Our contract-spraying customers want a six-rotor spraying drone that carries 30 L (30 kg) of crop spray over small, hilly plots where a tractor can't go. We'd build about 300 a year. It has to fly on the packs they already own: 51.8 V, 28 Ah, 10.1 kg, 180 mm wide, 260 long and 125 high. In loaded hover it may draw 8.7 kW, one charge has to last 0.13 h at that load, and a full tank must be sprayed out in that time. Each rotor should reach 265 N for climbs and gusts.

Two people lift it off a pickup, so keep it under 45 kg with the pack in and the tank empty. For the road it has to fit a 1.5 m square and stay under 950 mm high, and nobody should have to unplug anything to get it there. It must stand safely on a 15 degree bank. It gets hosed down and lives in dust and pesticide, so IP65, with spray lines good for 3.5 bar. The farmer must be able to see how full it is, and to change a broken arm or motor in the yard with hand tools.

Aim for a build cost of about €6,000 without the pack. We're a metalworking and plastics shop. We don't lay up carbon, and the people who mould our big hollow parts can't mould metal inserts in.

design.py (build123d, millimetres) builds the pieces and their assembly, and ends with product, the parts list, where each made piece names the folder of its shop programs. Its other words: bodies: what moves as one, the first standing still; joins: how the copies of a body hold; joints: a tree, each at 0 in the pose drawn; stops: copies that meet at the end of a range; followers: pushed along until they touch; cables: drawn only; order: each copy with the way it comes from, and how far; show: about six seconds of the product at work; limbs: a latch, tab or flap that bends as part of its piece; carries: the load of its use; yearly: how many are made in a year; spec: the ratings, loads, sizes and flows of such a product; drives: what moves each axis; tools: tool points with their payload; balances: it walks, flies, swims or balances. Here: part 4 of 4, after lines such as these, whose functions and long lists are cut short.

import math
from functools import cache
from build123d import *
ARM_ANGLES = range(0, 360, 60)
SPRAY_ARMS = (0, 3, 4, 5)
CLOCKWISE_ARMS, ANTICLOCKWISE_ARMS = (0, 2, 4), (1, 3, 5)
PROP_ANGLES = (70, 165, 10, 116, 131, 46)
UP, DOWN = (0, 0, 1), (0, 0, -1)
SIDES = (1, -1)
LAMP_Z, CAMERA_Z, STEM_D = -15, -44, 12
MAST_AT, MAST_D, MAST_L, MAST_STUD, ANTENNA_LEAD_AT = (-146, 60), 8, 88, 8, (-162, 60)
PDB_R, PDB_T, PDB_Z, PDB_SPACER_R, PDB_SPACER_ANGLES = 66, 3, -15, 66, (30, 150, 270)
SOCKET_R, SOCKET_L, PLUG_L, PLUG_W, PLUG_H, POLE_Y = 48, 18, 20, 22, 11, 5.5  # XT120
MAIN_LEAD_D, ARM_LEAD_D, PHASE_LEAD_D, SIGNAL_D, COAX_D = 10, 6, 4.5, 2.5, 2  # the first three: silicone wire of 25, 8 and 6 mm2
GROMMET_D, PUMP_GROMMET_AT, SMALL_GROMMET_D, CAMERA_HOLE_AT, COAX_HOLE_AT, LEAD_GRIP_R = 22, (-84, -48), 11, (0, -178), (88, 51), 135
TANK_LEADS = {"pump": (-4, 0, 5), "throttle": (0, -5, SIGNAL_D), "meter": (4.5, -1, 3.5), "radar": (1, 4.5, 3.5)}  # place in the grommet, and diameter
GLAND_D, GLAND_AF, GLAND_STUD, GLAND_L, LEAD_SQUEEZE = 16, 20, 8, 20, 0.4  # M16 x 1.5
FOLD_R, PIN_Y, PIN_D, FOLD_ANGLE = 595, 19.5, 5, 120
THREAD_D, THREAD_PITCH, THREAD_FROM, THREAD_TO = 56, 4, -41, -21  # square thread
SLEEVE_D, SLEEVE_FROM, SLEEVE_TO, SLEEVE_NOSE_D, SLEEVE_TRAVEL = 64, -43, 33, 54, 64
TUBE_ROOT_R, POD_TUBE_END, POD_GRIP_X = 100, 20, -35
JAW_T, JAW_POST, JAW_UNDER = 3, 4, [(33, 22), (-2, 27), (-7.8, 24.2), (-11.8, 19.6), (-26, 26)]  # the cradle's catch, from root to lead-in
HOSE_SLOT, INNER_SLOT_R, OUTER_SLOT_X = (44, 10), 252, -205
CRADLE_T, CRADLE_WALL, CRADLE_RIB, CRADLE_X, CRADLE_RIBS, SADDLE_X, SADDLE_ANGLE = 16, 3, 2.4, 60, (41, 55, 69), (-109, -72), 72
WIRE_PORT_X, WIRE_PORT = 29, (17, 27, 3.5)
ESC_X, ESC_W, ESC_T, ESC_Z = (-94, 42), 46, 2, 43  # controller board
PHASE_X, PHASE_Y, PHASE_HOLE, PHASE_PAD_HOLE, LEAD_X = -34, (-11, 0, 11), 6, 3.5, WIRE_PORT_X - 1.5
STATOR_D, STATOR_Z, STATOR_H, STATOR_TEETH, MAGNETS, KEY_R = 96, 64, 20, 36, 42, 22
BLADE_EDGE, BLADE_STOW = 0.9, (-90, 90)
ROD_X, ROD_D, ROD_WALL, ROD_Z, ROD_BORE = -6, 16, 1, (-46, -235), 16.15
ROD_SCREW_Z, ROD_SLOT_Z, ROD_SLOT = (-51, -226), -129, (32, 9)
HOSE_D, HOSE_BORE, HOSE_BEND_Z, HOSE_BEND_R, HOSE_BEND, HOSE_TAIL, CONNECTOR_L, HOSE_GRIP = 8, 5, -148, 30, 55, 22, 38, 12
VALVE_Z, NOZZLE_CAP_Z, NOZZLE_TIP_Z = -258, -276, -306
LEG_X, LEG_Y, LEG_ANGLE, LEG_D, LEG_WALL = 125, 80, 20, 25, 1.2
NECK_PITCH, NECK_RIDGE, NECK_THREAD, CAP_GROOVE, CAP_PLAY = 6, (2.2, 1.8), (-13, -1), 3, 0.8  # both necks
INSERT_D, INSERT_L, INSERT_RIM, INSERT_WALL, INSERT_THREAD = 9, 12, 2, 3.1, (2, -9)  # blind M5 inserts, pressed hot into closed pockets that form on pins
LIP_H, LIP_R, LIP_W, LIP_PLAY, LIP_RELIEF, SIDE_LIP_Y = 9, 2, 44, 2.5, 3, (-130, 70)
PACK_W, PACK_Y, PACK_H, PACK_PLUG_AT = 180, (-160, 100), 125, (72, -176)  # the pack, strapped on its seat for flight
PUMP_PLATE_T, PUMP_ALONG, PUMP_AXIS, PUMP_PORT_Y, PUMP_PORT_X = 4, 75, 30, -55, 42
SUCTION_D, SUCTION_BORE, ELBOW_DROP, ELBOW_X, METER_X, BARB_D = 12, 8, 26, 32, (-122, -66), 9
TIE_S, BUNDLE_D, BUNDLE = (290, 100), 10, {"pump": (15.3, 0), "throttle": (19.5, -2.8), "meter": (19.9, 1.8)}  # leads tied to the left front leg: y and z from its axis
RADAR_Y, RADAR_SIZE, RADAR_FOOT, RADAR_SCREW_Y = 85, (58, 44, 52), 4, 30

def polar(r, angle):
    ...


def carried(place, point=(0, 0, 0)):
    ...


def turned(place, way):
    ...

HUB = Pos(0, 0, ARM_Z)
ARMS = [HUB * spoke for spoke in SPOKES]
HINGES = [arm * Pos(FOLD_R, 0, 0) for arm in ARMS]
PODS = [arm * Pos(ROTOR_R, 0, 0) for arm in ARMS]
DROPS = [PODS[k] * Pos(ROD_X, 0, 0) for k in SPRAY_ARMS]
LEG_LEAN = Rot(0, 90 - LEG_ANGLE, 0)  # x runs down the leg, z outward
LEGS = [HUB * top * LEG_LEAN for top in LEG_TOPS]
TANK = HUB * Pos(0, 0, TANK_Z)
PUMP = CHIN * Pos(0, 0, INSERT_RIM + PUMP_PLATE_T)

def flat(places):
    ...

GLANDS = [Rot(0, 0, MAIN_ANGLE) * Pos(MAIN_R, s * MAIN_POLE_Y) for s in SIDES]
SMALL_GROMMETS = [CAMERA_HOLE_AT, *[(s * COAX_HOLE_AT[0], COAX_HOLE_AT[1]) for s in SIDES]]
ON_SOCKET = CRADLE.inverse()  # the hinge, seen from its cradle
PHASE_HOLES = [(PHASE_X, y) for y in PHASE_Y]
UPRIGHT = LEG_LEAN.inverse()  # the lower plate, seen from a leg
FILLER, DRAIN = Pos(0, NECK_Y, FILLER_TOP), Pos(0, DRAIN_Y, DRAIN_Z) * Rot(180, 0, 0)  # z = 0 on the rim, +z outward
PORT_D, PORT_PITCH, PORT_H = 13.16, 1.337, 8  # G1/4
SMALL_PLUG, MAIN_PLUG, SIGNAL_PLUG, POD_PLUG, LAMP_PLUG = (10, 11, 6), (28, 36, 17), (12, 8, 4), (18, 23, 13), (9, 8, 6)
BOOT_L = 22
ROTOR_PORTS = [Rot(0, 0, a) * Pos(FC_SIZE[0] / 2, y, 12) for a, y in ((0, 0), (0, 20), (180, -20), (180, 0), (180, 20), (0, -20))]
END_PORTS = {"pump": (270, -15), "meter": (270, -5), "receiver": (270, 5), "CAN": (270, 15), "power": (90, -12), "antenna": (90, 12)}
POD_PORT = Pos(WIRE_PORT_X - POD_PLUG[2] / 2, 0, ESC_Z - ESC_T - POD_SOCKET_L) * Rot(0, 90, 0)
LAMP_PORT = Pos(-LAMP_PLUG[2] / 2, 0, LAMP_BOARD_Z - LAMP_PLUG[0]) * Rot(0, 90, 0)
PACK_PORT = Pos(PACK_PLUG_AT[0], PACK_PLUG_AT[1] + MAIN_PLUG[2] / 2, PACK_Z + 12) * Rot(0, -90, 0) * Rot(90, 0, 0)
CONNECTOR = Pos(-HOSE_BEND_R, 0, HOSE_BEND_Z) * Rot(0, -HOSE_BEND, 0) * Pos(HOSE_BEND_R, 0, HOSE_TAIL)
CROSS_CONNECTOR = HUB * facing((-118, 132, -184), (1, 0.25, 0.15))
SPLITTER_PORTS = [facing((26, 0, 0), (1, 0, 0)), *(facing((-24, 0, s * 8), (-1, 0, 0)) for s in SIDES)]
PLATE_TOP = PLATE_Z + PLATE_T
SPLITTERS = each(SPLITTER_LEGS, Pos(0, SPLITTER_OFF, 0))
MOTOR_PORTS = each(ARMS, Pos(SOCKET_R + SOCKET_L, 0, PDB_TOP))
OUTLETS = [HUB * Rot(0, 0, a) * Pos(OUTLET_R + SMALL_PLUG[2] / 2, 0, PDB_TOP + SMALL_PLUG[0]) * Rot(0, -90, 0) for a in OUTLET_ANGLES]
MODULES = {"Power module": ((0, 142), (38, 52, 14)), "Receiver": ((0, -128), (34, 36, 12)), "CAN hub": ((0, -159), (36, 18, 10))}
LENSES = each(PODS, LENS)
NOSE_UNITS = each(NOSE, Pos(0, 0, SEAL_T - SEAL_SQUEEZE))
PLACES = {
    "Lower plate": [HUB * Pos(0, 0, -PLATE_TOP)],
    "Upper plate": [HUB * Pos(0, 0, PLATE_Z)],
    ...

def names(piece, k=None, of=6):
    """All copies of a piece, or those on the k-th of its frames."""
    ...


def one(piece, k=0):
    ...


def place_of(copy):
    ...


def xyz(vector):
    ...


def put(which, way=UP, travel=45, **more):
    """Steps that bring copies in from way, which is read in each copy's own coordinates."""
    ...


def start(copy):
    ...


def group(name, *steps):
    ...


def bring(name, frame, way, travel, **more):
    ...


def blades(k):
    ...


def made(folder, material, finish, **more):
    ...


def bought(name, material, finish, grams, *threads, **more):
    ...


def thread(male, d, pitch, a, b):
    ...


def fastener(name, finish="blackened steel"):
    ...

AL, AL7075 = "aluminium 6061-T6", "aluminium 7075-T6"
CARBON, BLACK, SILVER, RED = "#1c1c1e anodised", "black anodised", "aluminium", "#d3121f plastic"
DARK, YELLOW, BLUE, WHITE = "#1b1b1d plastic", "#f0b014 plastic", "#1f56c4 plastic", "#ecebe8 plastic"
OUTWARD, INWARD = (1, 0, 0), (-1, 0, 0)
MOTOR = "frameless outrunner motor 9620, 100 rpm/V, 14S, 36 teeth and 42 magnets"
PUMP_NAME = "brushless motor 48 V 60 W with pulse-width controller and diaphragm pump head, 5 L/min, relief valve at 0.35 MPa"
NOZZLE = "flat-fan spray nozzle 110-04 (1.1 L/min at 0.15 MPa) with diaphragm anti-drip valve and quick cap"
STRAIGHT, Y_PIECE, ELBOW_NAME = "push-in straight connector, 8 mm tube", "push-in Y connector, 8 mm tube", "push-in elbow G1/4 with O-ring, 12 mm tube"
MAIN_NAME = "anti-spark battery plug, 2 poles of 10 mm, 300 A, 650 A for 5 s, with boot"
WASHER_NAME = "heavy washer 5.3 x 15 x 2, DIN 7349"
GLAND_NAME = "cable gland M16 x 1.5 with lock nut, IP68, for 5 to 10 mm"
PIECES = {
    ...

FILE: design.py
    "Housing gasket": made("housing_gasket", "rubber EPDM", "black rubber"),
    "Controller housing": made("controller_housing", "aluminium A380", "#b9b8b3 paint"),
    "Controller board": made("controller_board", "FR4", "green plastic"),
    "Motor base": made("motor_base", AL, SILVER),
    "Bell cap": made("bell_cap", AL, SILVER),
    "Rotor yoke": made("rotor_yoke", "mild steel S235", "black paint"),
    "Motor shaft": made("motor_shaft", "stainless steel 420", "stainless steel"),
    "Bearing spacer": made("bearing_spacer", AL, SILVER),
    "Propeller hub": made("propeller_hub", AL, BLACK),
    "Propeller plate": made("propeller_plate", AL, BLACK),
    "Blade CW": made("blade_cw", "PA6-GF30", "#4a4a4c plastic"),
    "Blade CCW": made("blade_ccw", "PA6-GF30", "#4a4a4c plastic"),
    "Blade bush": made("blade_bush", "phosphor bronze", "bronze"),
    "Lens": made("lens", "PC", "clear"),
    "Lamp board": made("lamp_board", "FR4", "white plastic"),
    "Rod socket": made("rod_socket", "acetal (POM)", DARK),
    "Drop rod": made("drop_rod", AL, CARBON),
    "Leg socket": made("leg_socket", AL, BLACK),
    "Leg": made("leg", AL7075, CARBON),
    "Skid": made("skid", AL7075, CARBON),
    "Side stay": made("side_stay", AL7075, CARBON),
    "Cross tube": made("cross_tube", AL7075, CARBON),
    "Tee half": made("tee_half", "PA6-GF30", DARK),
    "Skid sleeve": made("skid_sleeve", "foam", "#55564f rubber"),
    "Tank clamp": made("tank_clamp", AL, BLACK),
    "Tank": made("tank", "HDPE", WHITE),
    "Filler cap": made("filler_cap", "PP", DARK),
    "Filler gasket": made("filler_gasket", "foam", "black rubber"),  # closed-cell EPDM sponge
    "Outlet cap": made("outlet_cap", "PP", DARK, threads=[thread(False, PORT_D, PORT_PITCH, (0, 0, 0), (0, 0, PORT_H))]),
    "Battery tray": made("battery_tray", "aluminium 5052-H32", BLACK),
    "Pump plate": made("pump_plate", AL, BLACK),

    "Lower block screw": fastener("ISO7380 M4x8"),
    "Upper block screw": fastener("ISO7380 M4x8"),
    "Clamp screw": fastener("ISO4762 M5x16"),
    "Locating screw": fastener("ISO7380 M4x10"),
    "Lower bracket screw": fastener("ISO7380 M3x6"),
    "Upper bracket screw": fastener("ISO7380 M3x6"),
    "Canopy screw": fastener("ISO7380 M3x8"),
    "Skirt screw": fastener("ISO7380 M3x8"),
    "Mast screw": fastener("ISO7380 M4x10"),
    "Antenna screw": fastener("ISO7380 M3x10", "stainless steel"),
    "Spacer screw": fastener("ISO7380 M3x20"),
    "Socket screw": fastener("ISO7380 M4x6", "stainless steel"),
    "Cradle screw": fastener("ISO7380 M4x8", "stainless steel"),
    "Pinch screw": fastener("ISO4762 M4x16"),
    "Saddle screw": fastener("ISO7380 M4x8"),
    "Housing screw": fastener("ISO7380 M3x10"),
    "Board screw": fastener("ISO7380 M3x5"),
    "Motor screw": fastener("ISO7380 M4x10"),
    "Lens screw": fastener("ISO7380 M3x6"),
    "Shaft screw": fastener("ISO7380 M6x12"),
    "Propeller screw": fastener("ISO7380 M4x40", "stainless steel"),
    "Flange screw": fastener("ISO4762 M3x8"),
    "Rod screw": fastener("ISO7380 M3x14"),
    "Nozzle screw": fastener("ISO7380 M3x5"),
    "Leg socket screw": fastener("ISO7380 M4x12"),
    "Leg bolt": fastener("ISO4762 M4x40"),
    "Tee bolt": fastener("ISO4762 M4x40"),
    "Tank pinch screw": fastener("ISO4762 M3x12"),
    "Tank screw": fastener("ISO4762 M6x50", "stainless steel"),
    "Pump plate screw": fastener("ISO7380 M5x14", "stainless steel"),
    "Radar screw": fastener("ISO7380 M5x12", "stainless steel"),
    "Pump screw": fastener("ISO7380 M4x8", "stainless steel"),
    "Tray screw": fastener("ISO7380 M5x12", "stainless steel"),
    "Socket set screw": fastener("ISO4026 M4x5"),
    "Pod set screw": fastener("ISO4026 M3x5"),
    "Lamp screw": fastener("TAPPING 2.2x6.5", "stainless steel"),
    "Leg nut": fastener("ISO10511 M4", "stainless steel"),
    "Tee nut": fastener("ISO10511 M4", "stainless steel"),
    "Nose nut": fastener("ISO4035 M12x1"),
    "Fold pin": fastener("ISO2338 5x22", "stainless steel"),
    "Root dowel": fastener("ISO2338 4x6", "stainless steel"),
    "Pod dowel": fastener("ISO2338 4x6", "stainless steel"),
    "Mast dowel": fastener("ISO2338 2x6", "stainless steel"),
    "Spacer nut": fastener("ISO10511 M3", "stainless steel"),
    "Drag ring": fastener("ORING 48x1.5", "black rubber"),
    "Stator pin": fastener("ISO2338 3x16", "stainless steel"),
    "Lower blade washer": bought("wave spring 9 x 14 x 0.25, free height 1.6, 60 N at 0.7", "stainless spring steel", "stainless steel", 0.2, flexible=True),
    "Bearing spring": bought("bearing preload wave spring 23 x 27.5 x 0.3, free height 2.8, 50 N at 1.5", "stainless spring steel", "stainless steel", 0.4, flexible=True),
    "Upper blade washer": fastener("NYLON M8", "white plastic"),
    "Bearing outer ring": {"bought": "BEARING 6001"},
    "Bearing inner ring": {"bought": "BEARING 6001"},
    "Shaft washer": bought("washer 6.4 x 16 x 1.6", "stainless steel 304", "stainless steel", 2),
    "Ear washer": bought("large washer 6.6 x 22 x 2, ISO 7094", "stainless steel 316", "stainless steel", 5.5),
    "Tray washer": bought(WASHER_NAME, "stainless steel 316", "stainless steel", 2.5),
    "Pump plate washer": bought(WASHER_NAME, "stainless steel 316", "stainless steel", 2.5),
    "Ear sleeve": bought("spacer tube 6.4 x 9 x 35", "stainless steel 316", "stainless steel", 8.7),
    "Blade screw": bought("shoulder screw 8 x 20, M6, ISO 7379, 12.9, zinc flake to ISO 10683, shoulder to size after coating", "alloy steel 12.9", "zinc flake steel", 15, thread(True, 6, 1, (0, 0, -2.6), (0, 0, -11))),
    "Board spacer": bought("nylon spacer 3.2 x 7 x 9", "PA6", DARK, 0.3),
    "Tank insert": bought("knurled blind heat-set insert M5 with flange, 9 x 14", "stainless steel 316", "stainless steel", 5, thread(False, 5, 0.8, *[(0, 0, z) for z in INSERT_THREAD])),
    "Grommet": bought("slit rubber grommet for a 22 mm hole, 2.5 mm panel, 4 ways", "rubber", "black rubber", 3),
    "Small grommet": bought("slit rubber grommet for an 11 mm hole, 2.5 mm panel, 2 mm lead", "rubber", "black rubber", 0.9),
    "Cable gland": bought(GLAND_NAME, "PA6", DARK, 5, thread(True, GLAND_D, 1.5, (0, 0, 0), (0, 0, GLAND_STUD))),
    "Gland nut": bought(GLAND_NAME, "PA6", DARK, 1, thread(False, GLAND_D, 1.5, (0, 0, 0), (0, 0, 4))),
    "Side seal": bought("self-adhesive EPDM foam tape 2 x 1.5, 170 long", "foam", "black rubber", 0.1),
    "End seal": bought("self-adhesive EPDM foam tape 2 x 1.5, 180 long", "foam", "black rubber", 0.1),
    "Nose seal": bought("sealing washer 12 x 20 x 1", "rubber EPDM", "black rubber", 0.3),
    "Port seal": bought("silicone panel seal 17 x 27 for the pod plug", "silicone", "black rubber", 1.3),
    "Mast sleeve": bought("silicone sleeve 8 x 9.5 x 12", "silicone", "black rubber", 0.3),
    "Lead sleeve": bought("silicone sleeve 3 x 5.4 x 11", "silicone", "black rubber", 0.2),
    "Lead bush": bought("flanged silicone wire bush 4.1 x 6 x 11", "silicone", "black rubber", 0.2),
    "Lead grip": bought("slit foam cable grip plug for a 37 mm bore, 3 ways", "foam", "black rubber", 1),
    "Skid plug": bought("ribbed tube plug for 25 mm tube", "TPE", DARK, 5),
    "Cable tie": bought("cable tie 4.8 x 200", "PA6", DARK, 1, flexible=True),
    "Aerial tie": bought("cable tie 4.8 x 200", "PA6", DARK, 1, flexible=True),
    "Lead tie": bought("cable tie 4.8 x 200, natural", "PA6", WHITE, 1, flexible=True),
    "Radar tie": bought("cable tie 4.8 x 200, natural", "PA6", WHITE, 1, flexible=True),
    "Battery strap": bought("hook-and-loop battery strap 25 x 750", "fabric", "black fabric", 18),

    "Stator": bought(MOTOR, "electrical steel and copper", "copper", 480),
    "Magnet ring": bought(MOTOR, "NdFeB", "nickel", 150),
    "Thermal pad": bought("thermal gap pad 38 x 34 x 1.5, 6 W/mK", "silicone", "#8fa7c4 rubber", 6),
    "Battery": bought("lithium battery pack 14S 51.8 V 28 Ah 25 C with protection board, fuse and thermistor", "lithium cells in a PC case", "#dcdee2 plastic", 10100),
    "Main plug": bought(MAIN_NAME, "PA6", YELLOW, 48),
    "Main plug boot": bought(MAIN_NAME, "PA6", DARK, 9),
    "Motor socket": bought("XT120 board socket, right-angled, 60 A, 120 A peak", "PA6", YELLOW, 11),
    "Motor plug": bought("XT120 plug, 60 A, 120 A peak", "PA6", YELLOW, 11),
    "Pod socket": bought("XT120 (2+4) board socket, upright, 60 A, 120 A peak", "PA6", YELLOW, 10),
    "Pod plug": bought("XT120 (2+4) panel plug, 60 A, 120 A peak", "PA6", YELLOW, 12),
    "Lamp socket": bought("keyed board socket, 2 poles at 2.5 mm, 3 A", "PA6", WHITE, 0.3),
    "Lamp plug": bought("keyed plug, 2 poles at 2.5 mm, 3 A", "PA6", WHITE, 0.3),
    "Outlet socket": bought("XT30 board socket, 15 A", "PA6", YELLOW, 1),
    "Outlet plug": bought("XT30 plug, 15 A", "PA6", YELLOW, 1),
    "Signal plug": bought("keyed signal plug, 3 to 6 poles", "PA6", DARK, 0.5),
    "Flight controller": bought("crop-spraying flight controller 5 V 5 W with inertial sensors and barometer", "aluminium", BLACK, 87),
    "Controller pad": bought("damping foam tape 40 x 60 x 3", "foam", "grey rubber", 1),
    "Mounting tape": bought("double-sided foam tape 30 x 16 x 1", "foam", "grey rubber", 0.3),
    "Power module": bought("power module 60 V in, 5 V 3 A and 12 V 2 A out, with voltage sensing", "aluminium", BLACK, 42),
    "Receiver": bought("2.4 GHz radio receiver with video link and two aerial sockets, 5 V", "ABS", DARK, 20),
    "Radio aerial": bought("2.4 GHz dipole aerial with coaxial lead and plug", "TPE", DARK, 9),
    "Radar": bought("terrain radar 24 GHz, 12 V 2 W, CAN, IP67", "ASA", DARK, 95),
    "CAN hub": bought("CAN and power hub board, 12 V 2 A, 6 ports, cased", "aluminium", BLACK, 16),
    "Antenna": bought("GNSS antenna with compass, 5 V, for an 8 mm mast", "ASA", WHITE, 45),
    "Nose lamp": bought("LED headlamp 12 V 2 W, M12 stem", "aluminium", "#77787a paint", 12, thread(True, STEM_D, 1, (0, 0, 0), (0, 0, -12))),
    "Camera": bought("pilot's camera 12 V 1 W, M12 stem", "aluminium", BLACK, 14, thread(True, STEM_D, 1, (0, 0, 0), (0, 0, -12))),

    "Pump case": bought(PUMP_NAME, "PA6-GF30", DARK, 298),
    "Pump rotor": bought(PUMP_NAME, "stainless steel", "stainless steel", 90),
    "Flow meter": bought("turbine flow meter 5 V, 0.3 to 10 L/min", "acetal (POM)", WHITE, 30),
    "Strainer": bought("tank strainer, 50 mesh, with EPDM sealing rim", "rubber EPDM", "grey rubber", 8),
    "Outlet elbow": bought(ELBOW_NAME, "acetal (POM)", DARK, 24, thread(True, PORT_D, PORT_PITCH, (0, 0, 0), (0, 0, PORT_H - 1))),
    "Elbow collar": bought(ELBOW_NAME, "acetal (POM)", BLUE, 1),
    "Suction hose": bought("PU hose 12 x 8, 357 long", "TPU", WHITE, 25, tube=SUCTION_D),
    "Pump hose": bought("PU hose 12 x 8, 48 long", "TPU", WHITE, 4, tube=SUCTION_D),
    "Delivery hose": bought("PU hose 8 x 5, 442 long", "TPU", WHITE, 15, tube=HOSE_D),
    "Rod hose": bought("PU hose 8 x 5, 162 long", "TPU", WHITE, 6, tube=HOSE_D),
    "Cross hose": bought("PU hose 8 x 5, 280 long", "TPU", WHITE, 10, tube=HOSE_D),
    "Cross connector": bought(STRAIGHT, "acetal (POM)", DARK, 6),
    "Cross collar": bought(STRAIGHT, "acetal (POM)", BLUE, 0.4),
    "Splitter": bought(Y_PIECE, "acetal (POM)", DARK, 11),
    "Splitter collar": bought(Y_PIECE, "acetal (POM)", BLUE, 0.4),
    "Hose connector": bought(STRAIGHT, "acetal (POM)", DARK, 6),
    "Connector collar": bought(STRAIGHT, "acetal (POM)", BLUE, 0.4),
    "Nozzle body": bought(NOZZLE, "PP", DARK, 32, thread(False, 3, 0.5, (0, 11.5, ROD_SCREW_Z[1]), (0, ROD_D / 2, ROD_SCREW_Z[1]))),
    "Nozzle cap": bought(NOZZLE, "acetal (POM)", "#14a56e plastic", 7),
    "Nozzle tip": bought(NOZZLE, "acetal (POM)", "#e0622a plastic", 2),
}

ON_OUTER_ARM = ("Outer socket", "Outer tube", "Socket set screw", "Pod clamp", "Pinch screw", "Controller cover", "Port seal", "Saddle screw", "Controller housing", "Housing screw", "Thermal pad", "Controller board",
                "Board screw", "Motor base", "Motor screw", "Lead bush", "Stator", "Stator pin", "Bearing outer ring", "Bearing spring", "Lens", "Lens screw", "Lamp board", "Lamp screw",
                "Lamp socket", "Lamp plug", "Pod dowel", "Pod set screw", "Pod plug", "Pod socket", "Housing gasket", "Fold pin")
ON_DROP = ("Rod socket", "Flange screw", "Drop rod", "Rod screw", "Nozzle screw", "Nozzle body", "Nozzle cap", "Nozzle tip", "Rod hose", "Hose connector", "Connector collar")
ON_ROTOR = ("Bearing inner ring", "Bearing spacer", "Motor shaft", "Shaft washer", "Shaft screw", "Bell cap", "Rotor yoke", "Magnet ring", "Propeller hub", "Propeller plate", "Propeller screw",
            "Lower blade washer", "Upper blade washer", "Blade screw")
SLEEVE_TURNS = 360 * SLEEVE_TRAVEL / THREAD_PITCH
TOP_RPM, PEAK_THRUST = 3900, 265
JAW_ROOT = (0, JAW_UNDER[0][0] - 2, JAW_UNDER[0][1] + JAW_T / 2)
BODIES = {"frame": [], "pump rotor": ["Pump rotor-1"], "filler cap": ["Filler cap-1", "Filler gasket-1"]}
JOINTS, STOPS, DRIVES, JOINS, LIMBS, FOLLOWERS = [], [], [], [], [], []


def join(how, first, second):
    """Joins the copies of two pieces pair by pair; the fewer are shared out among the others."""
    a, b = (names(p) if isinstance(p, str) else p for p in (first, second))
    count = max(len(a), len(b))
    JOINS.extend([a[n * len(a) // count], b[n * len(b) // count], how] for n in range(count))


def stowed(k):
    """Before an arm folds, its sleeve comes off, its blades are laid along it, and the next propeller is turned across its own arm."""
    hand = lambda j: -1 if j in CLOCKWISE_ARMS else 1
    across = {f"rotor {j + 1}": hand(j) * (ARM_ANGLES[j] + 90 - PROP_ANGLES[j]) for j in (k, (k + 1) % 6)}
    return {f"lock {k + 1}": SLEEVE_TURNS, **across, f"blade {k + 1}a": 90 * hand(k), f"blade {k + 1}b": -90 * hand(k)}


for k in range(6):
    n = k + 1
    arm, sleeve, rotor = f"arm {n}", f"sleeve {n}", f"rotor {n}"
    BODIES[arm] = [c for p in ON_OUTER_ARM for c in names(p, k)] + [c for p in ON_DROP if k in SPRAY_ARMS for c in names(p, SPRAY_ARMS.index(k), 4)] + names("Lead grip", k)[1:]
    BODIES[sleeve] = [one("Lock sleeve", k), one("Drag ring", k)]
    BODIES[rotor] = [c for p in ON_ROTOR for c in names(p, k)]
    JOINTS += [
        {"name": f"fold {n}", "type": "hinge", "on": "frame", "moves": arm, "at": xyz(carried(HINGES[k], (0, PIN_Y, 0))), "axis": list(UP), "range": [0, FOLD_ANGLE],
         "after": stowed(k), "holds_by": [one("Outer socket", k), one("Inner socket", k)]},  # the sleeve is a union nut that draws their faces together
        {"name": f"lock {n}", "type": "screw", "on": arm, "moves": sleeve, "at": xyz(HINGES[k].position), "axis": xyz(turned(HINGES[k], OUTWARD)), "pitch": THREAD_PITCH, "range": [0, SLEEVE_TURNS], "comes_out": True},
        {"name": rotor, "type": "hinge", "on": arm, "moves": rotor, "at": xyz(carried(PODS[k], (0, 0, STATOR_Z))), "axis": list(DOWN if k in CLOCKWISE_ARMS else UP)}]
    STOPS += [{"joint": f"fold {n}", "at": 0, "between": [one("Outer socket", k), one("Inner socket", k)]},
              {"joint": f"fold {n}", "at": FOLD_ANGLE, "between": [one("Lens", k), one("Arm cradle", (k + 1) % 6)]}]
    cradle = one("Arm cradle", (k + 1) % 6)
    LIMBS.append({"name": f"catch {n}", "of": cradle, "box": [[-CRADLE_T, JAW_UNDER[-1][0] - 2, 19.55], [CRADLE_T, JAW_ROOT[1], 36]],
                  "at": xyz(carried(place_of(cradle), JAW_ROOT)), "axis": xyz(turned(place_of(cradle), INWARD)), "range": [0, 6]})
    FOLLOWERS.append({"joint": f"catch {n}", "between": [cradle, one("Lens", k)], "toward": -1})
    DRIVES.append({"joint": rotor, "by": [one("Stator", k), one("Magnet ring", k)], "rated": 5, "peak": 12, "speed": 6 * TOP_RPM, "brake": False})
    for side, copy, bush, washer in zip("ab", blades(k), names("Blade bush", k), names("Lower blade washer", k)):
        BODIES[f"blade {n}{side}"] = [copy, bush]
        JOINS.append([copy, bush, "overmould"])
        JOINTS.append({"name": f"blade {n}{side}", "type": "hinge", "on": rotor, "moves": f"blade {n}{side}", "at": xyz(place_of(copy).position),
                       "axis": list(DOWN if k in CLOCKWISE_ARMS else UP), "range": list(BLADE_STOW), "holds_by": [washer, bush]})
JOINTS.append({"name": "pump", "type": "hinge", "on": "frame", "moves": "pump rotor", "at": xyz(carried(TANK * PUMP, (0, 0, PUMP_AXIS))), "axis": xyz(turned(PUMP, (0, 1, 0)))})
JOINTS.append({"name": "filler cap", "type": "screw", "on": "frame", "moves": "filler cap", "at": xyz(carried(TANK * FILLER)), "axis": list(UP), "pitch": NECK_PITCH, "range": [0, 1080], "comes_out": True})
DRIVES.append({"joint": "pump", "by": ["Pump case-1", "Pump rotor-1"], "rated": 0.16, "peak": 0.4, "speed": 21000, "brake": False})

join("clamp", "Pod clamp", "Outer tube")
join("clamp", "Root block", "Inner tube")
join("clamp", "Tank clamp", "Leg")
join("glue", "Leg", "Leg socket")
join("glue", "Inner tube", "Inner socket")
join("glue", "Outer tube", "Outer socket")
join("press", "Fold pin", "Outer socket")
join("press", "Root dowel", "Root block")
join("press", "Pod dowel", "Pod clamp")
join("press", "Mast dowel", "Antenna mast")
join("press", "Root collar", "Inner tube")
join("press", names("Bearing outer ring")[::2], "Motor base")
join("glue", "Stator", "Motor base")
join("press", "Stator pin", "Motor base")
join("press", "Motor shaft", "Bell cap")
# Every screw in metal takes medium thread locker; only those of the motors and the nose are listed
join("glue", "Shaft screw", "Motor shaft")
join("glue", "Motor screw", "Motor base")
join("glue", "Propeller screw", "Bell cap")
join("glue", "Blade screw", "Propeller hub")
join("glue", "Nose nut", ["Nose lamp-1", "Camera-1"])
join("glue", "Rotor yoke", "Bell cap")
join("glue", "Magnet ring", "Rotor yoke")
join("glue", "Thermal pad", "Controller housing")
join("solder", "Motor socket", "Distribution board")
join("solder", "Outlet socket", "Distribution board")
join("solder", "Pod socket", "Controller board")
join("solder", "Lamp socket", "Lamp board")
join("press", "Pod plug", "Pod socket")
join("press", "Lamp plug", "Lamp socket")
join("press", "Motor plug", "Motor socket")
join("press", "Outlet plug", "Outlet socket")
join("press", "Signal plug", "Flight controller")
join("press", "Main plug", "Battery")
join("glue", "Controller pad", "Distribution board")
join("glue", "Controller pad", "Flight controller")
join("glue", "Mounting tape", "Lower plate")
join("glue", "Mounting tape", [one(name) for name in MODULES])
join("snap", names("Grommet") + names("Small grommet"), "Lower plate")
join("glue", names("Skirt seal") + names("Side seal") + names("End seal"), "Skirt")
join("snap", "Filler gasket", "Filler cap")
join("press", "Lead bush", "Controller housing")
join("press", "Housing gasket", "Controller housing")
join("press", names("Lead grip")[::2], "Inner tube")
join("press", names("Lead grip")[1::2], "Outer tube")
join("press", "Port seal", "Controller cover")
join("press", ["Mast sleeve-1", "Lead sleeve-1"], "Canopy")
join("press", "Skid sleeve", "Skid")
join("press", "Skid plug", "Skid")
join("press", "Tank insert", "Tank")
join("press", "Rod hose", "Nozzle body")
join("press", "Rod hose", "Hose connector")
join("press", "Rod hose", names("Connector collar")[::2])
join("press", "Strainer", "Tank")
join("press", "Suction hose", ["Outlet elbow-1", "Elbow collar-1", "Flow meter-1"])
join("press", "Pump hose", ["Flow meter-1", "Pump case-1"])
join("press", "Delivery hose", ["Pump case-1", "Splitter collar-7"])
join("press", "Cross hose", ["Splitter collar-4", "Cross connector-1", "Cross collar-1"])
join("tie", "Cable tie", "Splitter")
join("tie", "Cable tie", ["Leg-2", "Leg-3", "Leg-2"])
join("tie", "Aerial tie", "Radio aerial")
join("tie", "Aerial tie", ["Leg-1", "Leg-4"])
join("tie", "Lead tie", ["Leg-3"])
join("tie", "Radar tie", ["Leg-4"])
join("tie", "Battery strap", "Battery")

# ---------------------------------------------------------------- order of assembly
def arm_steps(k):
    at = lambda piece: names(piece, k)
    (low_outer, top_outer), (low_inner, top_inner) = at("Bearing outer ring"), at("Bearing inner ring")
    n = k + 1
    return [
        *group(f"bell {n}", start(one("Bell cap", k)), put(at("Motor shaft")), put(at("Rotor yoke"), DOWN), put(at("Magnet ring"), DOWN)),
        *group(f"drive {n}", start(one("Motor base", k)), put([low_outer, low_inner], DOWN), put(at("Bearing spacer")), put(at("Bearing spring")), put([top_outer, top_inner]), put(at("Stator pin")), put(at("Stator")),
               bring(f"bell {n}", HUB, UP, 50), put(at("Shaft washer"), DOWN), put(at("Shaft screw")), put(at("Controller housing"), DOWN), put(at("Motor screw")), put(at("Lead bush"), DOWN),
               put(at("Thermal pad"), DOWN), put(at("Controller board")), put(at("Pod socket"), OUTWARD), put(at("Board screw")), put(at("Housing gasket"), DOWN)),
        *group(f"lamp {n}", start(one("Lens", k)), put(at("Lamp board"), DOWN), put(at("Lamp socket"), OUTWARD), put(at("Lamp screw")), put(at("Lamp plug"), OUTWARD)),
        *group(f"clamp {n}", start(one("Pod clamp", k)), put(at("Pod dowel"))),
        *group(f"lock ring {n}", start(one("Lock sleeve", k)), [{"put": at("Drag ring"), "in_place": "threaded"}]),  # folded into its groove
        *group(f"whole arm {n}", start(one("Inner socket", k)), put(at("Inner tube"), INWARD, 110), put(at("Socket screw")), put(at("Root collar"), DOWN, 120), put(at("Lead grip")[0], INWARD, 50),
               put(at("Arm cradle"), turned(ON_SOCKET, (0, -1, 0))), put(at("Cradle screw")), put(at("Outer socket"), OUTWARD), put(at("Fold pin")),
               put(at("Outer tube"), OUTWARD, 70), put(at("Socket set screw")), put(at("Lead grip")[1], OUTWARD, 70),
               bring(f"lock ring {n}", HINGES[k], OUTWARD, 530, lead=THREAD_PITCH, at=xyz(HINGES[k].position)), bring(f"clamp {n}", PODS[k], OUTWARD, 100), put(at("Pod set screw")), put(at("Pinch screw")),
               put(at("Controller cover")), put(at("Saddle screw")), put(at("Port seal"), travel=10), put(at("Pod plug"), INWARD, 25),
               bring(f"drive {n}", HUB, UP, 40), put(at("Housing screw")), bring(f"lamp {n}", PODS[k], OUTWARD, 30), put(at("Lens screw"))),
        *bring(f"whole arm {n}", ARMS[k], OUTWARD, 130), *put(at("Locating screw")), *put(at("Clamp screw"))]


def propeller_steps(k):
    """The shoulder screws locate blades and plate; only then is the propeller screwed to its motor."""
    at = lambda piece: names(piece, k)
    moulded = [step for blade, bush in zip(blades(k), at("Blade bush")) for step in group(f"moulded {blade}", start(bush), put([blade]))]
    roots = [step for blade in blades(k) for step in bring(f"moulded {blade}", HUB, UP, 45)]
    return [*moulded, *group(f"propeller {k + 1}", start(one("Propeller hub", k)), put(at("Lower blade washer")), roots, put(at("Upper blade washer")), put(at("Propeller plate")), put(at("Blade screw"))),
            *bring(f"propeller {k + 1}", HUB, UP, 30), *put(at("Propeller screw"))]


def plug_in(piece, out):
    """Plugs that are lowered into the hub and then pushed home."""
    return [{"put": [copy], "path": [xyz(turned(place_of(copy), (out, 0, 0))), [0, 0, 70]]} for copy in names(piece)]


def unit(pieces, k, of, way, travel):
    """The parts of one bought unit go in together."""
    first = names(pieces[0], k, of)[0]
    return [{"put": [c for p in pieces for c in names(p, k, of)], "from": xyz(turned(place_of(first), way)), "travel": travel}]


def threaded(which):
    return [{"put": [copy], "in_place": "threaded"} for copy in names(which)]


UNDER_TEES, OVER_TEES = names("Tee half")[1::2], names("Tee half")[::2]
SKID_TEES, STAY_TEES, CROSS_TEES = (0, 1, 4, 5), (2, 3, 6, 7), (8, 9)

ORDER = [
    *start("Lower plate-1"), *put("Grommet", travel=10), *put("Small grommet", travel=10), *put("Cable gland", DOWN), *put("Gland nut"),
    *[step for k in range(6) for step in group(f"root {k + 1}", start(one("Root block", k)), put([one("Root dowel", k)], DOWN)) + bring(f"root {k + 1}", HUB, UP, 45)], *put("Lower block screw"),
    *put("Cover bracket"), *put("Lower bracket screw"), *put("Leg socket", turned(UPRIGHT, DOWN)), *put("Leg socket screw"), *put("Spacer screw"), *put("Board spacer"),
    *group("power board", start("Distribution board-1"), put("Motor socket"), put("Outlet socket", OUTWARD)), *bring("power board", HUB, UP, 60), *put("Spacer nut"),
    *put("Controller pad"), *put("Flight controller"), *put("Mounting tape"), *put([one(name) for name in MODULES]),
    *group("mast", start("Antenna mast-1"), put("Mast dowel", DOWN)), *group("top", start("Upper plate-1"), bring("mast", HUB, UP, 20), put("Mast screw")), *bring("top", HUB, UP, 60), *put("Upper block screw"), *put("Upper bracket screw"),
    *[step for k in range(6) for step in arm_steps(k)],
    *plug_in("Signal plug", 7), *plug_in("Motor plug", 9), *put("Outlet plug", OUTWARD),
    *group("lower cover", start("Skirt-1"), put("Nose seal", travel=15), put("Camera"), put(["Nose nut-2"], travel=15), put("Skirt seal"), put("Nose lamp"), put(["Nose nut-1"], travel=15)),
    *bring("lower cover", HUB, DOWN, 120), *put("Skirt screw"),
    *put("Leg", OUTWARD, 60), *put("Leg bolt"), *put("Leg nut", travel=12), *put("Tank clamp", turned(LEG_LEAN, OUTWARD), 420),
    *put([UNDER_TEES[n] for n in STAY_TEES], travel=25), *put("Side stay"), *put([UNDER_TEES[n] for n in SKID_TEES + CROSS_TEES], travel=25), *put("Skid"), *put("Cross tube"),
    *put(OVER_TEES), *put("Tee bolt"), *put("Tee nut", travel=12), *put("Skid sleeve", OUTWARD, 200), *put("Skid plug", OUTWARD), *put("Radio aerial", (0, 1, 0), 20), *threaded("Aerial tie"),
    *group("filler", start("Filler cap-1"), [{"put": ["Filler gasket-1"], "in_place": "threaded"}]),  # folded in past the thread
    *group("spray tank", start("Tank-1"), put("Tank insert"), put("Ear sleeve"), bring("filler", HUB, UP, 45, lead=NECK_PITCH, at=xyz(carried(TANK * FILLER))), put("Strainer", DOWN),
           put("Outlet cap", lead=NECK_PITCH, at=xyz(carried(TANK * DRAIN))), unit(("Outlet elbow", "Elbow collar"), 0, 1, DOWN, 20),
           put("Battery tray"), put("Tray washer"), put("Tray screw"), put("Pump plate"), put("Pump plate washer"), put("Pump plate screw"),
           unit(("Pump case", "Pump rotor"), 0, 1, UP, 30), put("Pump screw"), put("Radar"), put("Radar screw"),
           put("Pump hose", INWARD, 20), put("Flow meter", INWARD, 20), put("Suction hose", INWARD, 30)),
    *bring("spray tank", HUB, (0, -1, 0), 700), *put("Ear washer"), *put("Tank screw", travel=55), *put("Tank pinch screw", travel=20),
    *[step for k in range(3) for step in unit(("Splitter", "Splitter collar"), k, 3, (0, 1, 0), 20)], *threaded("Cable tie"), *threaded("Delivery hose"),
    *threaded("Cross hose"), *unit(("Cross connector", "Cross collar"), 0, 1, UP, 20), *threaded("Lead tie"), *threaded("Radar tie"),
    *put("Rod socket", DOWN), *put("Flange screw"), *put("Drop rod", DOWN, 70), *[step for k in range(4) for step in unit(("Nozzle body", "Nozzle cap", "Nozzle tip"), k, 4, DOWN, 25)], *put("Rod screw"), *put("Nozzle screw"),
    *threaded("Rod hose"), *[step for k in range(4) for step in unit(("Hose connector", "Connector collar"), k, 4, UP, 20)],
    *[{"put": [copy], "from": list(UP), "travel": 45} for copy in names("Side seal") + names("End seal")],
    *put("Canopy", travel=140), *put("Canopy screw"), *put("Mast sleeve", travel=65), *put("Lead sleeve", travel=20), *put("Antenna"), *put("Antenna screw"),
    *[step for k in range(6) for step in propeller_steps(k)],
    {"put": ["Battery-1"], "path": [[0, 0, LIP_H + 2], [0, -380, 0]]}, *threaded("Battery strap"), *unit(("Main plug", "Main plug boot"), 0, 1, OUTWARD, 20)]


# ---------------------------------------------------------------- cables and hoses
def via(body, frame, *points):
    """Points of a cable on one body: each is a place and the way that the cable runs there."""
    return [[body, xyz(carried(frame, at)), xyz(turned(frame, way).normalized())] for at, way in points]


def cable(d, finish, *stretches):
    return {"d": d, "finish": finish, "through": [point for stretch in stretches for point in stretch]}


COIL_FROM, COIL_TO, COIL_OD, COIL_QUARTERS = INNER_SLOT_R + 54, FOLD_R - 40, 34, 8


def through_the_arm(k, y, z, d, *before):
    """Along both tubes and across the fold; two loose turns in the inner tube are the slack that folding takes."""
    step, r, first = (COIL_TO - COIL_FROM) / COIL_QUARTERS, (COIL_OD - d) / 2, math.degrees(math.atan2(z, y))
    turns = [((COIL_FROM + n * step, *polar(r, first + 90 * n)), (step, *polar(r * math.pi / 2, first + 90 * n + 90))) for n in range(1, COIL_QUARTERS)]
    return (via("frame", ARMS[k], *[((at, y, z), OUTWARD) for at in (*before, COIL_FROM)], *turns, ((COIL_TO, y, z), OUTWARD))
            + via(f"arm {k + 1}", HINGES[k], ((40, y, z), OUTWARD)))


def signal_plug(port, way=OUTWARD):
    """The back of the plug in one of the flight controller's ports: a rotor's number, or a name."""
    number = len(ROTOR_PORTS) + list(END_PORTS).index(port) if port in END_PORTS else port
    return via("frame", PLACES["Signal plug"][number], ((SIGNAL_PLUG[0] / 2, 0, 0), way))


def arm_leads(k):
    """The harness is threaded from the pod's end, its Motor plug first, before the grips are pushed in."""
    arm, back = f"arm {k + 1}", POD_PORT.position.Z - POD_PLUG[0]
    leads = [cable(ARM_LEAD_D, finish, via("frame", MOTOR_PORTS[k], ((PLUG_L, y, PLUG_H / 2), OUTWARD)), through_the_arm(k, y, 4, ARM_LEAD_D, LEAD_GRIP_R - 8),
                   via(arm, PODS[k], ((POD_GRIP_X - 8, y, 4), OUTWARD), ((POD_GRIP_X + 6, y, 4), OUTWARD), ((LEAD_X - 19, y, back - 19), OUTWARD), ((LEAD_X, y, back), UP)))
             for y, finish in ((POLE_Y, "red rubber"), (-POLE_Y, "black rubber"))]
    leads.append(cable(SIGNAL_D, "white rubber", signal_plug(k), via("frame", ARMS[k], ((TUBE_ROOT_R - 4, 0, 8), OUTWARD)), through_the_arm(k, 0, 10, SIGNAL_D, LEAD_GRIP_R - 8),
                       via(arm, PODS[k], ((POD_GRIP_X - 8, 0, 10), OUTWARD), ((POD_GRIP_X + 6, 0, 10), OUTWARD), ((WIRE_PORT_X - 10, 0, back - 9), OUTWARD), ((WIRE_PORT_X, 0, back), UP))))
    leads.append(cable(COAX_D, "red rubber", via(arm, PODS[k], ((WIRE_PORT_X + 4, 0, back), DOWN), ((WIRE_PORT_X - 8, 0, -3), INWARD), ((WIRE_PORT_X - 15, 0, -10), DOWN), ((WIRE_PORT_X - 8, 0, -17), OUTWARD)),
                       via(arm, LENSES[k] * LAMP_PORT, ((LAMP_PLUG[0], 0, LAMP_PLUG[2] / 2), INWARD))))  # two cores, with a loop for taking off the lens
    leads += [cable(PHASE_LEAD_D, "black rubber", via(arm, PODS[k], ((x, y, ESC_Z), UP), ((x, y, STATOR_Z - 4), UP))) for x, y in PHASE_HOLES]
    return leads


def port(splitter, number, way=1):
    """The mouth of one port of a splitter; way 1 leaves it, -1 enters it."""
    return via("frame", SPLITTERS[splitter] * SPLITTER_PORTS[number], ((0, 0, 0), (0, 0, way)))


def arm_hose(k, first, *way):
    arm = f"arm {k + 1}"
    return cable(HOSE_D, WHITE, first, via("frame", HUB, *way), via("frame", ARMS[k], ((INNER_SLOT_R - 42, -40, -42), (1, 0, 1.2)), ((INNER_SLOT_R, -19, 0), (1, 0.6, 0))), through_the_arm(k, 0, -6, HOSE_D),
                 via(arm, PODS[k], ((OUTER_SLOT_X - 50, 0, -6), OUTWARD), ((OUTER_SLOT_X, 0, -19), (1, 0, -0.6)), ((OUTER_SLOT_X + 60, 0, -56), (1, 0, -0.4))),
                 via(arm, PODS[k] * Pos(ROD_X, 0, 0) * CONNECTOR, ((0, 0, CONNECTOR_L), DOWN)))


def main_lead(s, finish):
    (x, y), side = flat(GLANDS)[s < 0], s * (MAIN_LEAD_D + 1) / 2
    return cable(MAIN_LEAD_D, finish, via("frame", HUB, ((x, y, PDB_Z), DOWN), ((x, y, -PLATE_TOP - GLAND_L), DOWN), ((66 + side, -100, -88), (0.1, -1, -0.1)), ((PACK_PLUG_AT[0] + 4 + side, -184, -140), DOWN)),
                 via("frame", TANK * PACK_PORT, ((MAIN_PLUG[0] + BOOT_L, -side, MAIN_PLUG[2] / 2), INWARD)))


def into_the_hub(lead):
    """Up through that lead's hole in the grommet."""
    gx, gy = (a + b for a, b in zip(PUMP_GROMMET_AT, TANK_LEADS[lead]))
    return via("frame", HUB, ((gx, gy, -44), UP), ((gx, gy, -12), UP))


def up_the_leg(lead):
    """Through both ties on the left front leg, and inward round its socket."""
    (y, z), (low, high) = BUNDLE[lead], TIE_S
    return via("frame", LEGS[2], *[((s, y, z), INWARD) for s in (low + 4, high - 4)], ((high - 30, y - 4, z - 32), (-0.3, -0.6, -1))) + into_the_hub(lead)


def pump_lead(lead, y, *end):
    return cable(TANK_LEADS[lead][2], "black rubber", via("frame", TANK * PUMP, ((-26, 30 - y, PUMP_AXIS), INWARD)), via("frame", HUB, ((-105, -246 + y, -472), INWARD), ((-200, -200 + y, -410), (-0.5, 0.6, 0.8))), up_the_leg(lead), *end)


def coax(n):
    """From one aerial up through its grommet, and round the power board to the receiver."""
    s, (x, y), (_, front), size = SIDES[n], SMALL_GROMMETS[n + 1], *MODULES["Receiver"]
    return cable(COAX_D, "black rubber", via("frame", PLACES["Radio aerial"][n], ((0, 0, 0), INWARD)),
                 via("frame", HUB, ((x, y, -40), UP), ((x, y, -16), UP), ((s * 90, 20, 17), FORE), ((s * 88, -25, 17), (-s * 0.3, -1, 0)), ((s * 48, -72, 17), (-s, -0.7, 0)), ((s * 10, front + size[1] / 2, -17), FORE)))


def to_controller(port, d, *stretches):
    return cable(d, "black rubber", *stretches, signal_plug(port, INWARD))


FORE, AFT = (0, -1, 0), (0, 1, 0)
VIDEO_X = -13  # the video lead leaves the camera's plug beside the camera's own lead

# Rails
#   51.8 V; 170 A in loaded hover, 300 A in a 1.5 g climb, 650 A for seconds with all six rotors at their peak: Battery (25 C, with its protection and fuse) >
#     Main plug > two leads of 25 mm2, clamped in glands > Distribution board.
#     Pulling the Main plug cuts every drive; the radio disarms rotors and pump through the Flight controller. There is no stop button.
#     The Flight controller is set to stop the rotors when the radio link is lost on the ground.
#   51.8 V; 28 A a pod in hover, 107 A peak: Motor socket > red and black leads of 8 mm2 in the arm > Pod plug > Controller board.
#     Phases, 52 A rated and 126 A peak: Controller board > three leads of 6 mm2 > Stator. The board finds the rotor's position from the phases' currents and voltages.
#     Throttle: Flight controller > Signal plug > white lead in the arm, signal and return > Pod plug > optocoupler on the Controller board. The motors have no brakes or encoders.
#   12 V, 40 mA a pod: Controller board > Pod plug > red lead > Lamp plug > Lamp board.
#   51.8 V, 1.2 A: 5 A fuse > Outlet socket 1 > thick pump lead > the pump's own controller.
#     Throttle: Flight controller > Signal plug 7 > thin pump lead. The pump stands below 1100 microseconds or without pulses; the Flow meter (Signal plug 8) sets the dose.
#   51.8 V, 0.5 A: 2 A fuse > Outlet socket 2 > Power module. Its 5 V, 3 A feed the Flight controller, and through that the Receiver,
#     Flow meter and Antenna; its 12 V, 2 A pass on to the CAN hub, Radar, Nose lamp and Camera. These leads have two or more cores.
#   Radio: a Radio aerial on each rear leg > coaxial lead > Receiver.
#   Video: Camera > its plug on the CAN hub, which only feeds it > video lead > Receiver.
CABLES = [
    *[lead for k in range(6) for lead in arm_leads(k)], main_lead(1, "black rubber"), main_lead(-1, "red rubber"), coax(0), coax(1),
    pump_lead("pump", 0, via("frame", HUB, ((-68, -38, 20), (0.87, 0.5, 0))), via("frame", OUTLETS[0], ((SMALL_PLUG[0], 0, SMALL_PLUG[2] / 2), INWARD))),
    pump_lead("throttle", -4, via("frame", HUB, ((-62, -56, 12), OUTWARD), ((-26, -58, 6), OUTWARD)), signal_plug("pump", INWARD)),
    to_controller("meter", TANK_LEADS["meter"][2], via("frame", PLACES["Flow meter"][0], ((0, -6, 12), (-0.6, 0, 1))), via("frame", HUB, ((-165, -178, -465), (-0.5, 0.3, 0.8)), ((-222, -140, -385), (-0.2, 0.3, 1))),
                  up_the_leg("meter"), via("frame", HUB, ((-58, -56, 8), (1, -0.3, 0)), ((-20, -63, 5), OUTWARD))),
    cable(TANK_LEADS["radar"][2], "black rubber", via("frame", PLACES["Radar"][0], ((-RADAR_SIZE[0] / 2, 0, 25), INWARD)), via("frame", HUB, ((-150, 56, -500), (-0.8, -0.2, 0.6)), ((-222, 42, -390), (-0.2, 0, 1))),
          via("frame", LEGS[3], ((TIE_S[0] + 4, (LEG_D + TANK_LEADS["radar"][2] + 1) / 2, 0), INWARD), ((TIE_S[0] - 40, 17, 0), INWARD)), via("frame", HUB, ((-126, 10, -100), (0.5, -0.8, 0.6))), into_the_hub("radar"), via("frame", HUB, ((-62, -60, 10), (1, -0.6, 0)), ((-16, -92, 8), (0.3, -1, 0)), ((-12, -140, 6), FORE), ((-4, -159, -13), DOWN))),
    cable(3, "red rubber", via("frame", OUTLETS[1], ((SMALL_PLUG[0], 0, SMALL_PLUG[2] / 2), OUTWARD)), via("frame", HUB, ((0, 72, 19), AFT), ((0, 116, -16), AFT))),
    to_controller("power", 3, via("frame", HUB, ((10, 116, -16), FORE))),
    to_controller("receiver", 3, via("frame", HUB, ((0, -110, -17), AFT))),
    to_controller("CAN", 3, via("frame", HUB, ((12, -159, -13), UP), ((12, -135, 6), AFT))),
    cable(3, "black rubber", via("frame", HUB * NOSE_UNITS[0], ((0, 0, -12), DOWN)), via("frame", HUB, ((0, -168, -17), AFT))),
    cable(COAX_D, "black rubber", via("frame", HUB * NOSE_UNITS[1], ((0, 0, -12), DOWN)), via("frame", HUB, ((*CAMERA_HOLE_AT, -32), UP), ((*CAMERA_HOLE_AT, -20), UP), ((-6, -170, -4), AFT), ((-10, -159, -13), DOWN))),
    cable(COAX_D, "black rubber", via("frame", HUB, ((VIDEO_X, -159, -13), UP), ((VIDEO_X, -149, -2), AFT), ((VIDEO_X, -139, -11), DOWN))),
    to_controller("antenna", 3, via("frame", HUB, ((MAST_AT[0] - 30, MAST_AT[1], PLATE_TOP + MAST_L + 12), (-0.6, 0, -0.8)), ((MAST_AT[0] - 30, MAST_AT[1], 96), (0.2, 0, -1)), ((*ANTENNA_LEAD_AT, 66), DOWN), ((*ANTENNA_LEAD_AT, 52), DOWN),
                                    ((-146, 40, 36), (0.5, -0.8, 0)), ((-60, -40, 40), OUTWARD), ((20, 20, 40), AFT), ((-2, 72, 22), (-0.7, 0, -0.7)))),  # its loop lets the canopy lift to unplug it
    cable(HOSE_D, WHITE, port(2, 1), via("frame", LEGS[1], ((215, 14, 22), (-1, 0.3, -0.2))), port(0, 0, -1)),
    cable(HOSE_D, WHITE, port(2, 2), via("frame", HUB, ((215, -108, -215), (-0.6, -0.3, 0.7)), ((150, -95, -195), (-0.4, 1, 0)), ((128, 60, -190), AFT), ((0, 146, -172), INWARD)), via("frame", CROSS_CONNECTOR, ((0, 0, CONNECTOR_L), DOWN))),
    arm_hose(0, port(0, 1), ((176, -42, -82), (0.6, 0.2, 0.7))), arm_hose(3, port(1, 2), ((-160, -10, -84), (-0.4, 1, 0.3))),
    arm_hose(5, port(0, 2), ((112, -76, -104), (-0.6, -0.8, 0.1)), ((70, -146, -82), (-0.2, -1, 0)), ((64, -192, -70), (0.1, -1, 0.8))), arm_hose(4, port(1, 1), ((-128, -112, -92), (0.1, -1, 0.3)))]

ROTORS = [f"rotor {k + 1}" for k in range(6)]
PARKED = {joint: value for k in range(6) for joint, value in stowed(k).items()}
WEIGHT = 9.81

product = {
    "name": "Six-rotor 30 L crop sprayer",
    "yearly": 300,
    "pieces": PIECES,
    "bodies": BODIES,
    "joins": JOINS,
    "joints": JOINTS,
    "stops": STOPS,
    "limbs": LIMBS,
    "followers": FOLLOWERS,
    "drives": DRIVES,
    "tools": [{"on": "Tank-1", "at": xyz(carried(TANK, (0, 0, -40))), "payload_kg": 30}],
    "balances": True,
    "cables": CABLES,
    "order": ORDER,
    "show": [{"move": {r: 360 for r in ROTORS}, "seconds": 0.8},
             {"move": {**{r: 2880 for r in ROTORS}, "pump": 2520}, "seconds": 2, "steady": True},
             {"light": True, "seconds": 0.3},
             {"move": {**{r: 3600 for r in ROTORS}, "pump": 3600}, "seconds": 1.2},
             {"move": {**PARKED, **{r: 3600 + PARKED[r] for r in ROTORS}}, "seconds": 1},
             {"move": {f"fold {k + 1}": FOLD_ANGLE for k in range(6)}, "seconds": 1.2}],
    "carries": [{"on": ["Tank-1"], "newtons": round(30 * WEIGHT)}],
    "spec": {"size": [None, None, 905], "grams": 36300, "volts": 51.8, "watts": 8700, "ip": 65, "run_hours": 0.13,
             "loads": [{"on": one("Propeller hub", k), "newtons": PEAK_THRUST, "way": list(UP)} for k in range(6)]
             + [{"in": copy, "bar": 0.04} for copy in ("Tank-1", "Filler cap-1", "Outlet cap-1")] + [{"in": "Delivery hose-1", "bar": 3.5}],  # the tank is vented
             "flows": [{"of": "water", "bar": 0.04, "in": xyz(carried(TANK * DRAIN, (0, 0, -60))), "out": xyz(carried(SPLITTERS[2] * SPLITTER_PORTS[1], (0, 0, -2))), "bore": HOSE_BORE}]
             + [{"of": "water", "bar": 3.5, "in": xyz(carried(drop * CONNECTOR, (0, 0, CONNECTOR_L - 2))), "out": xyz(carried(drop, (0, 0, NOZZLE_TIP_Z + 2.5))), "bore": 1} for drop in DROPS]},
}
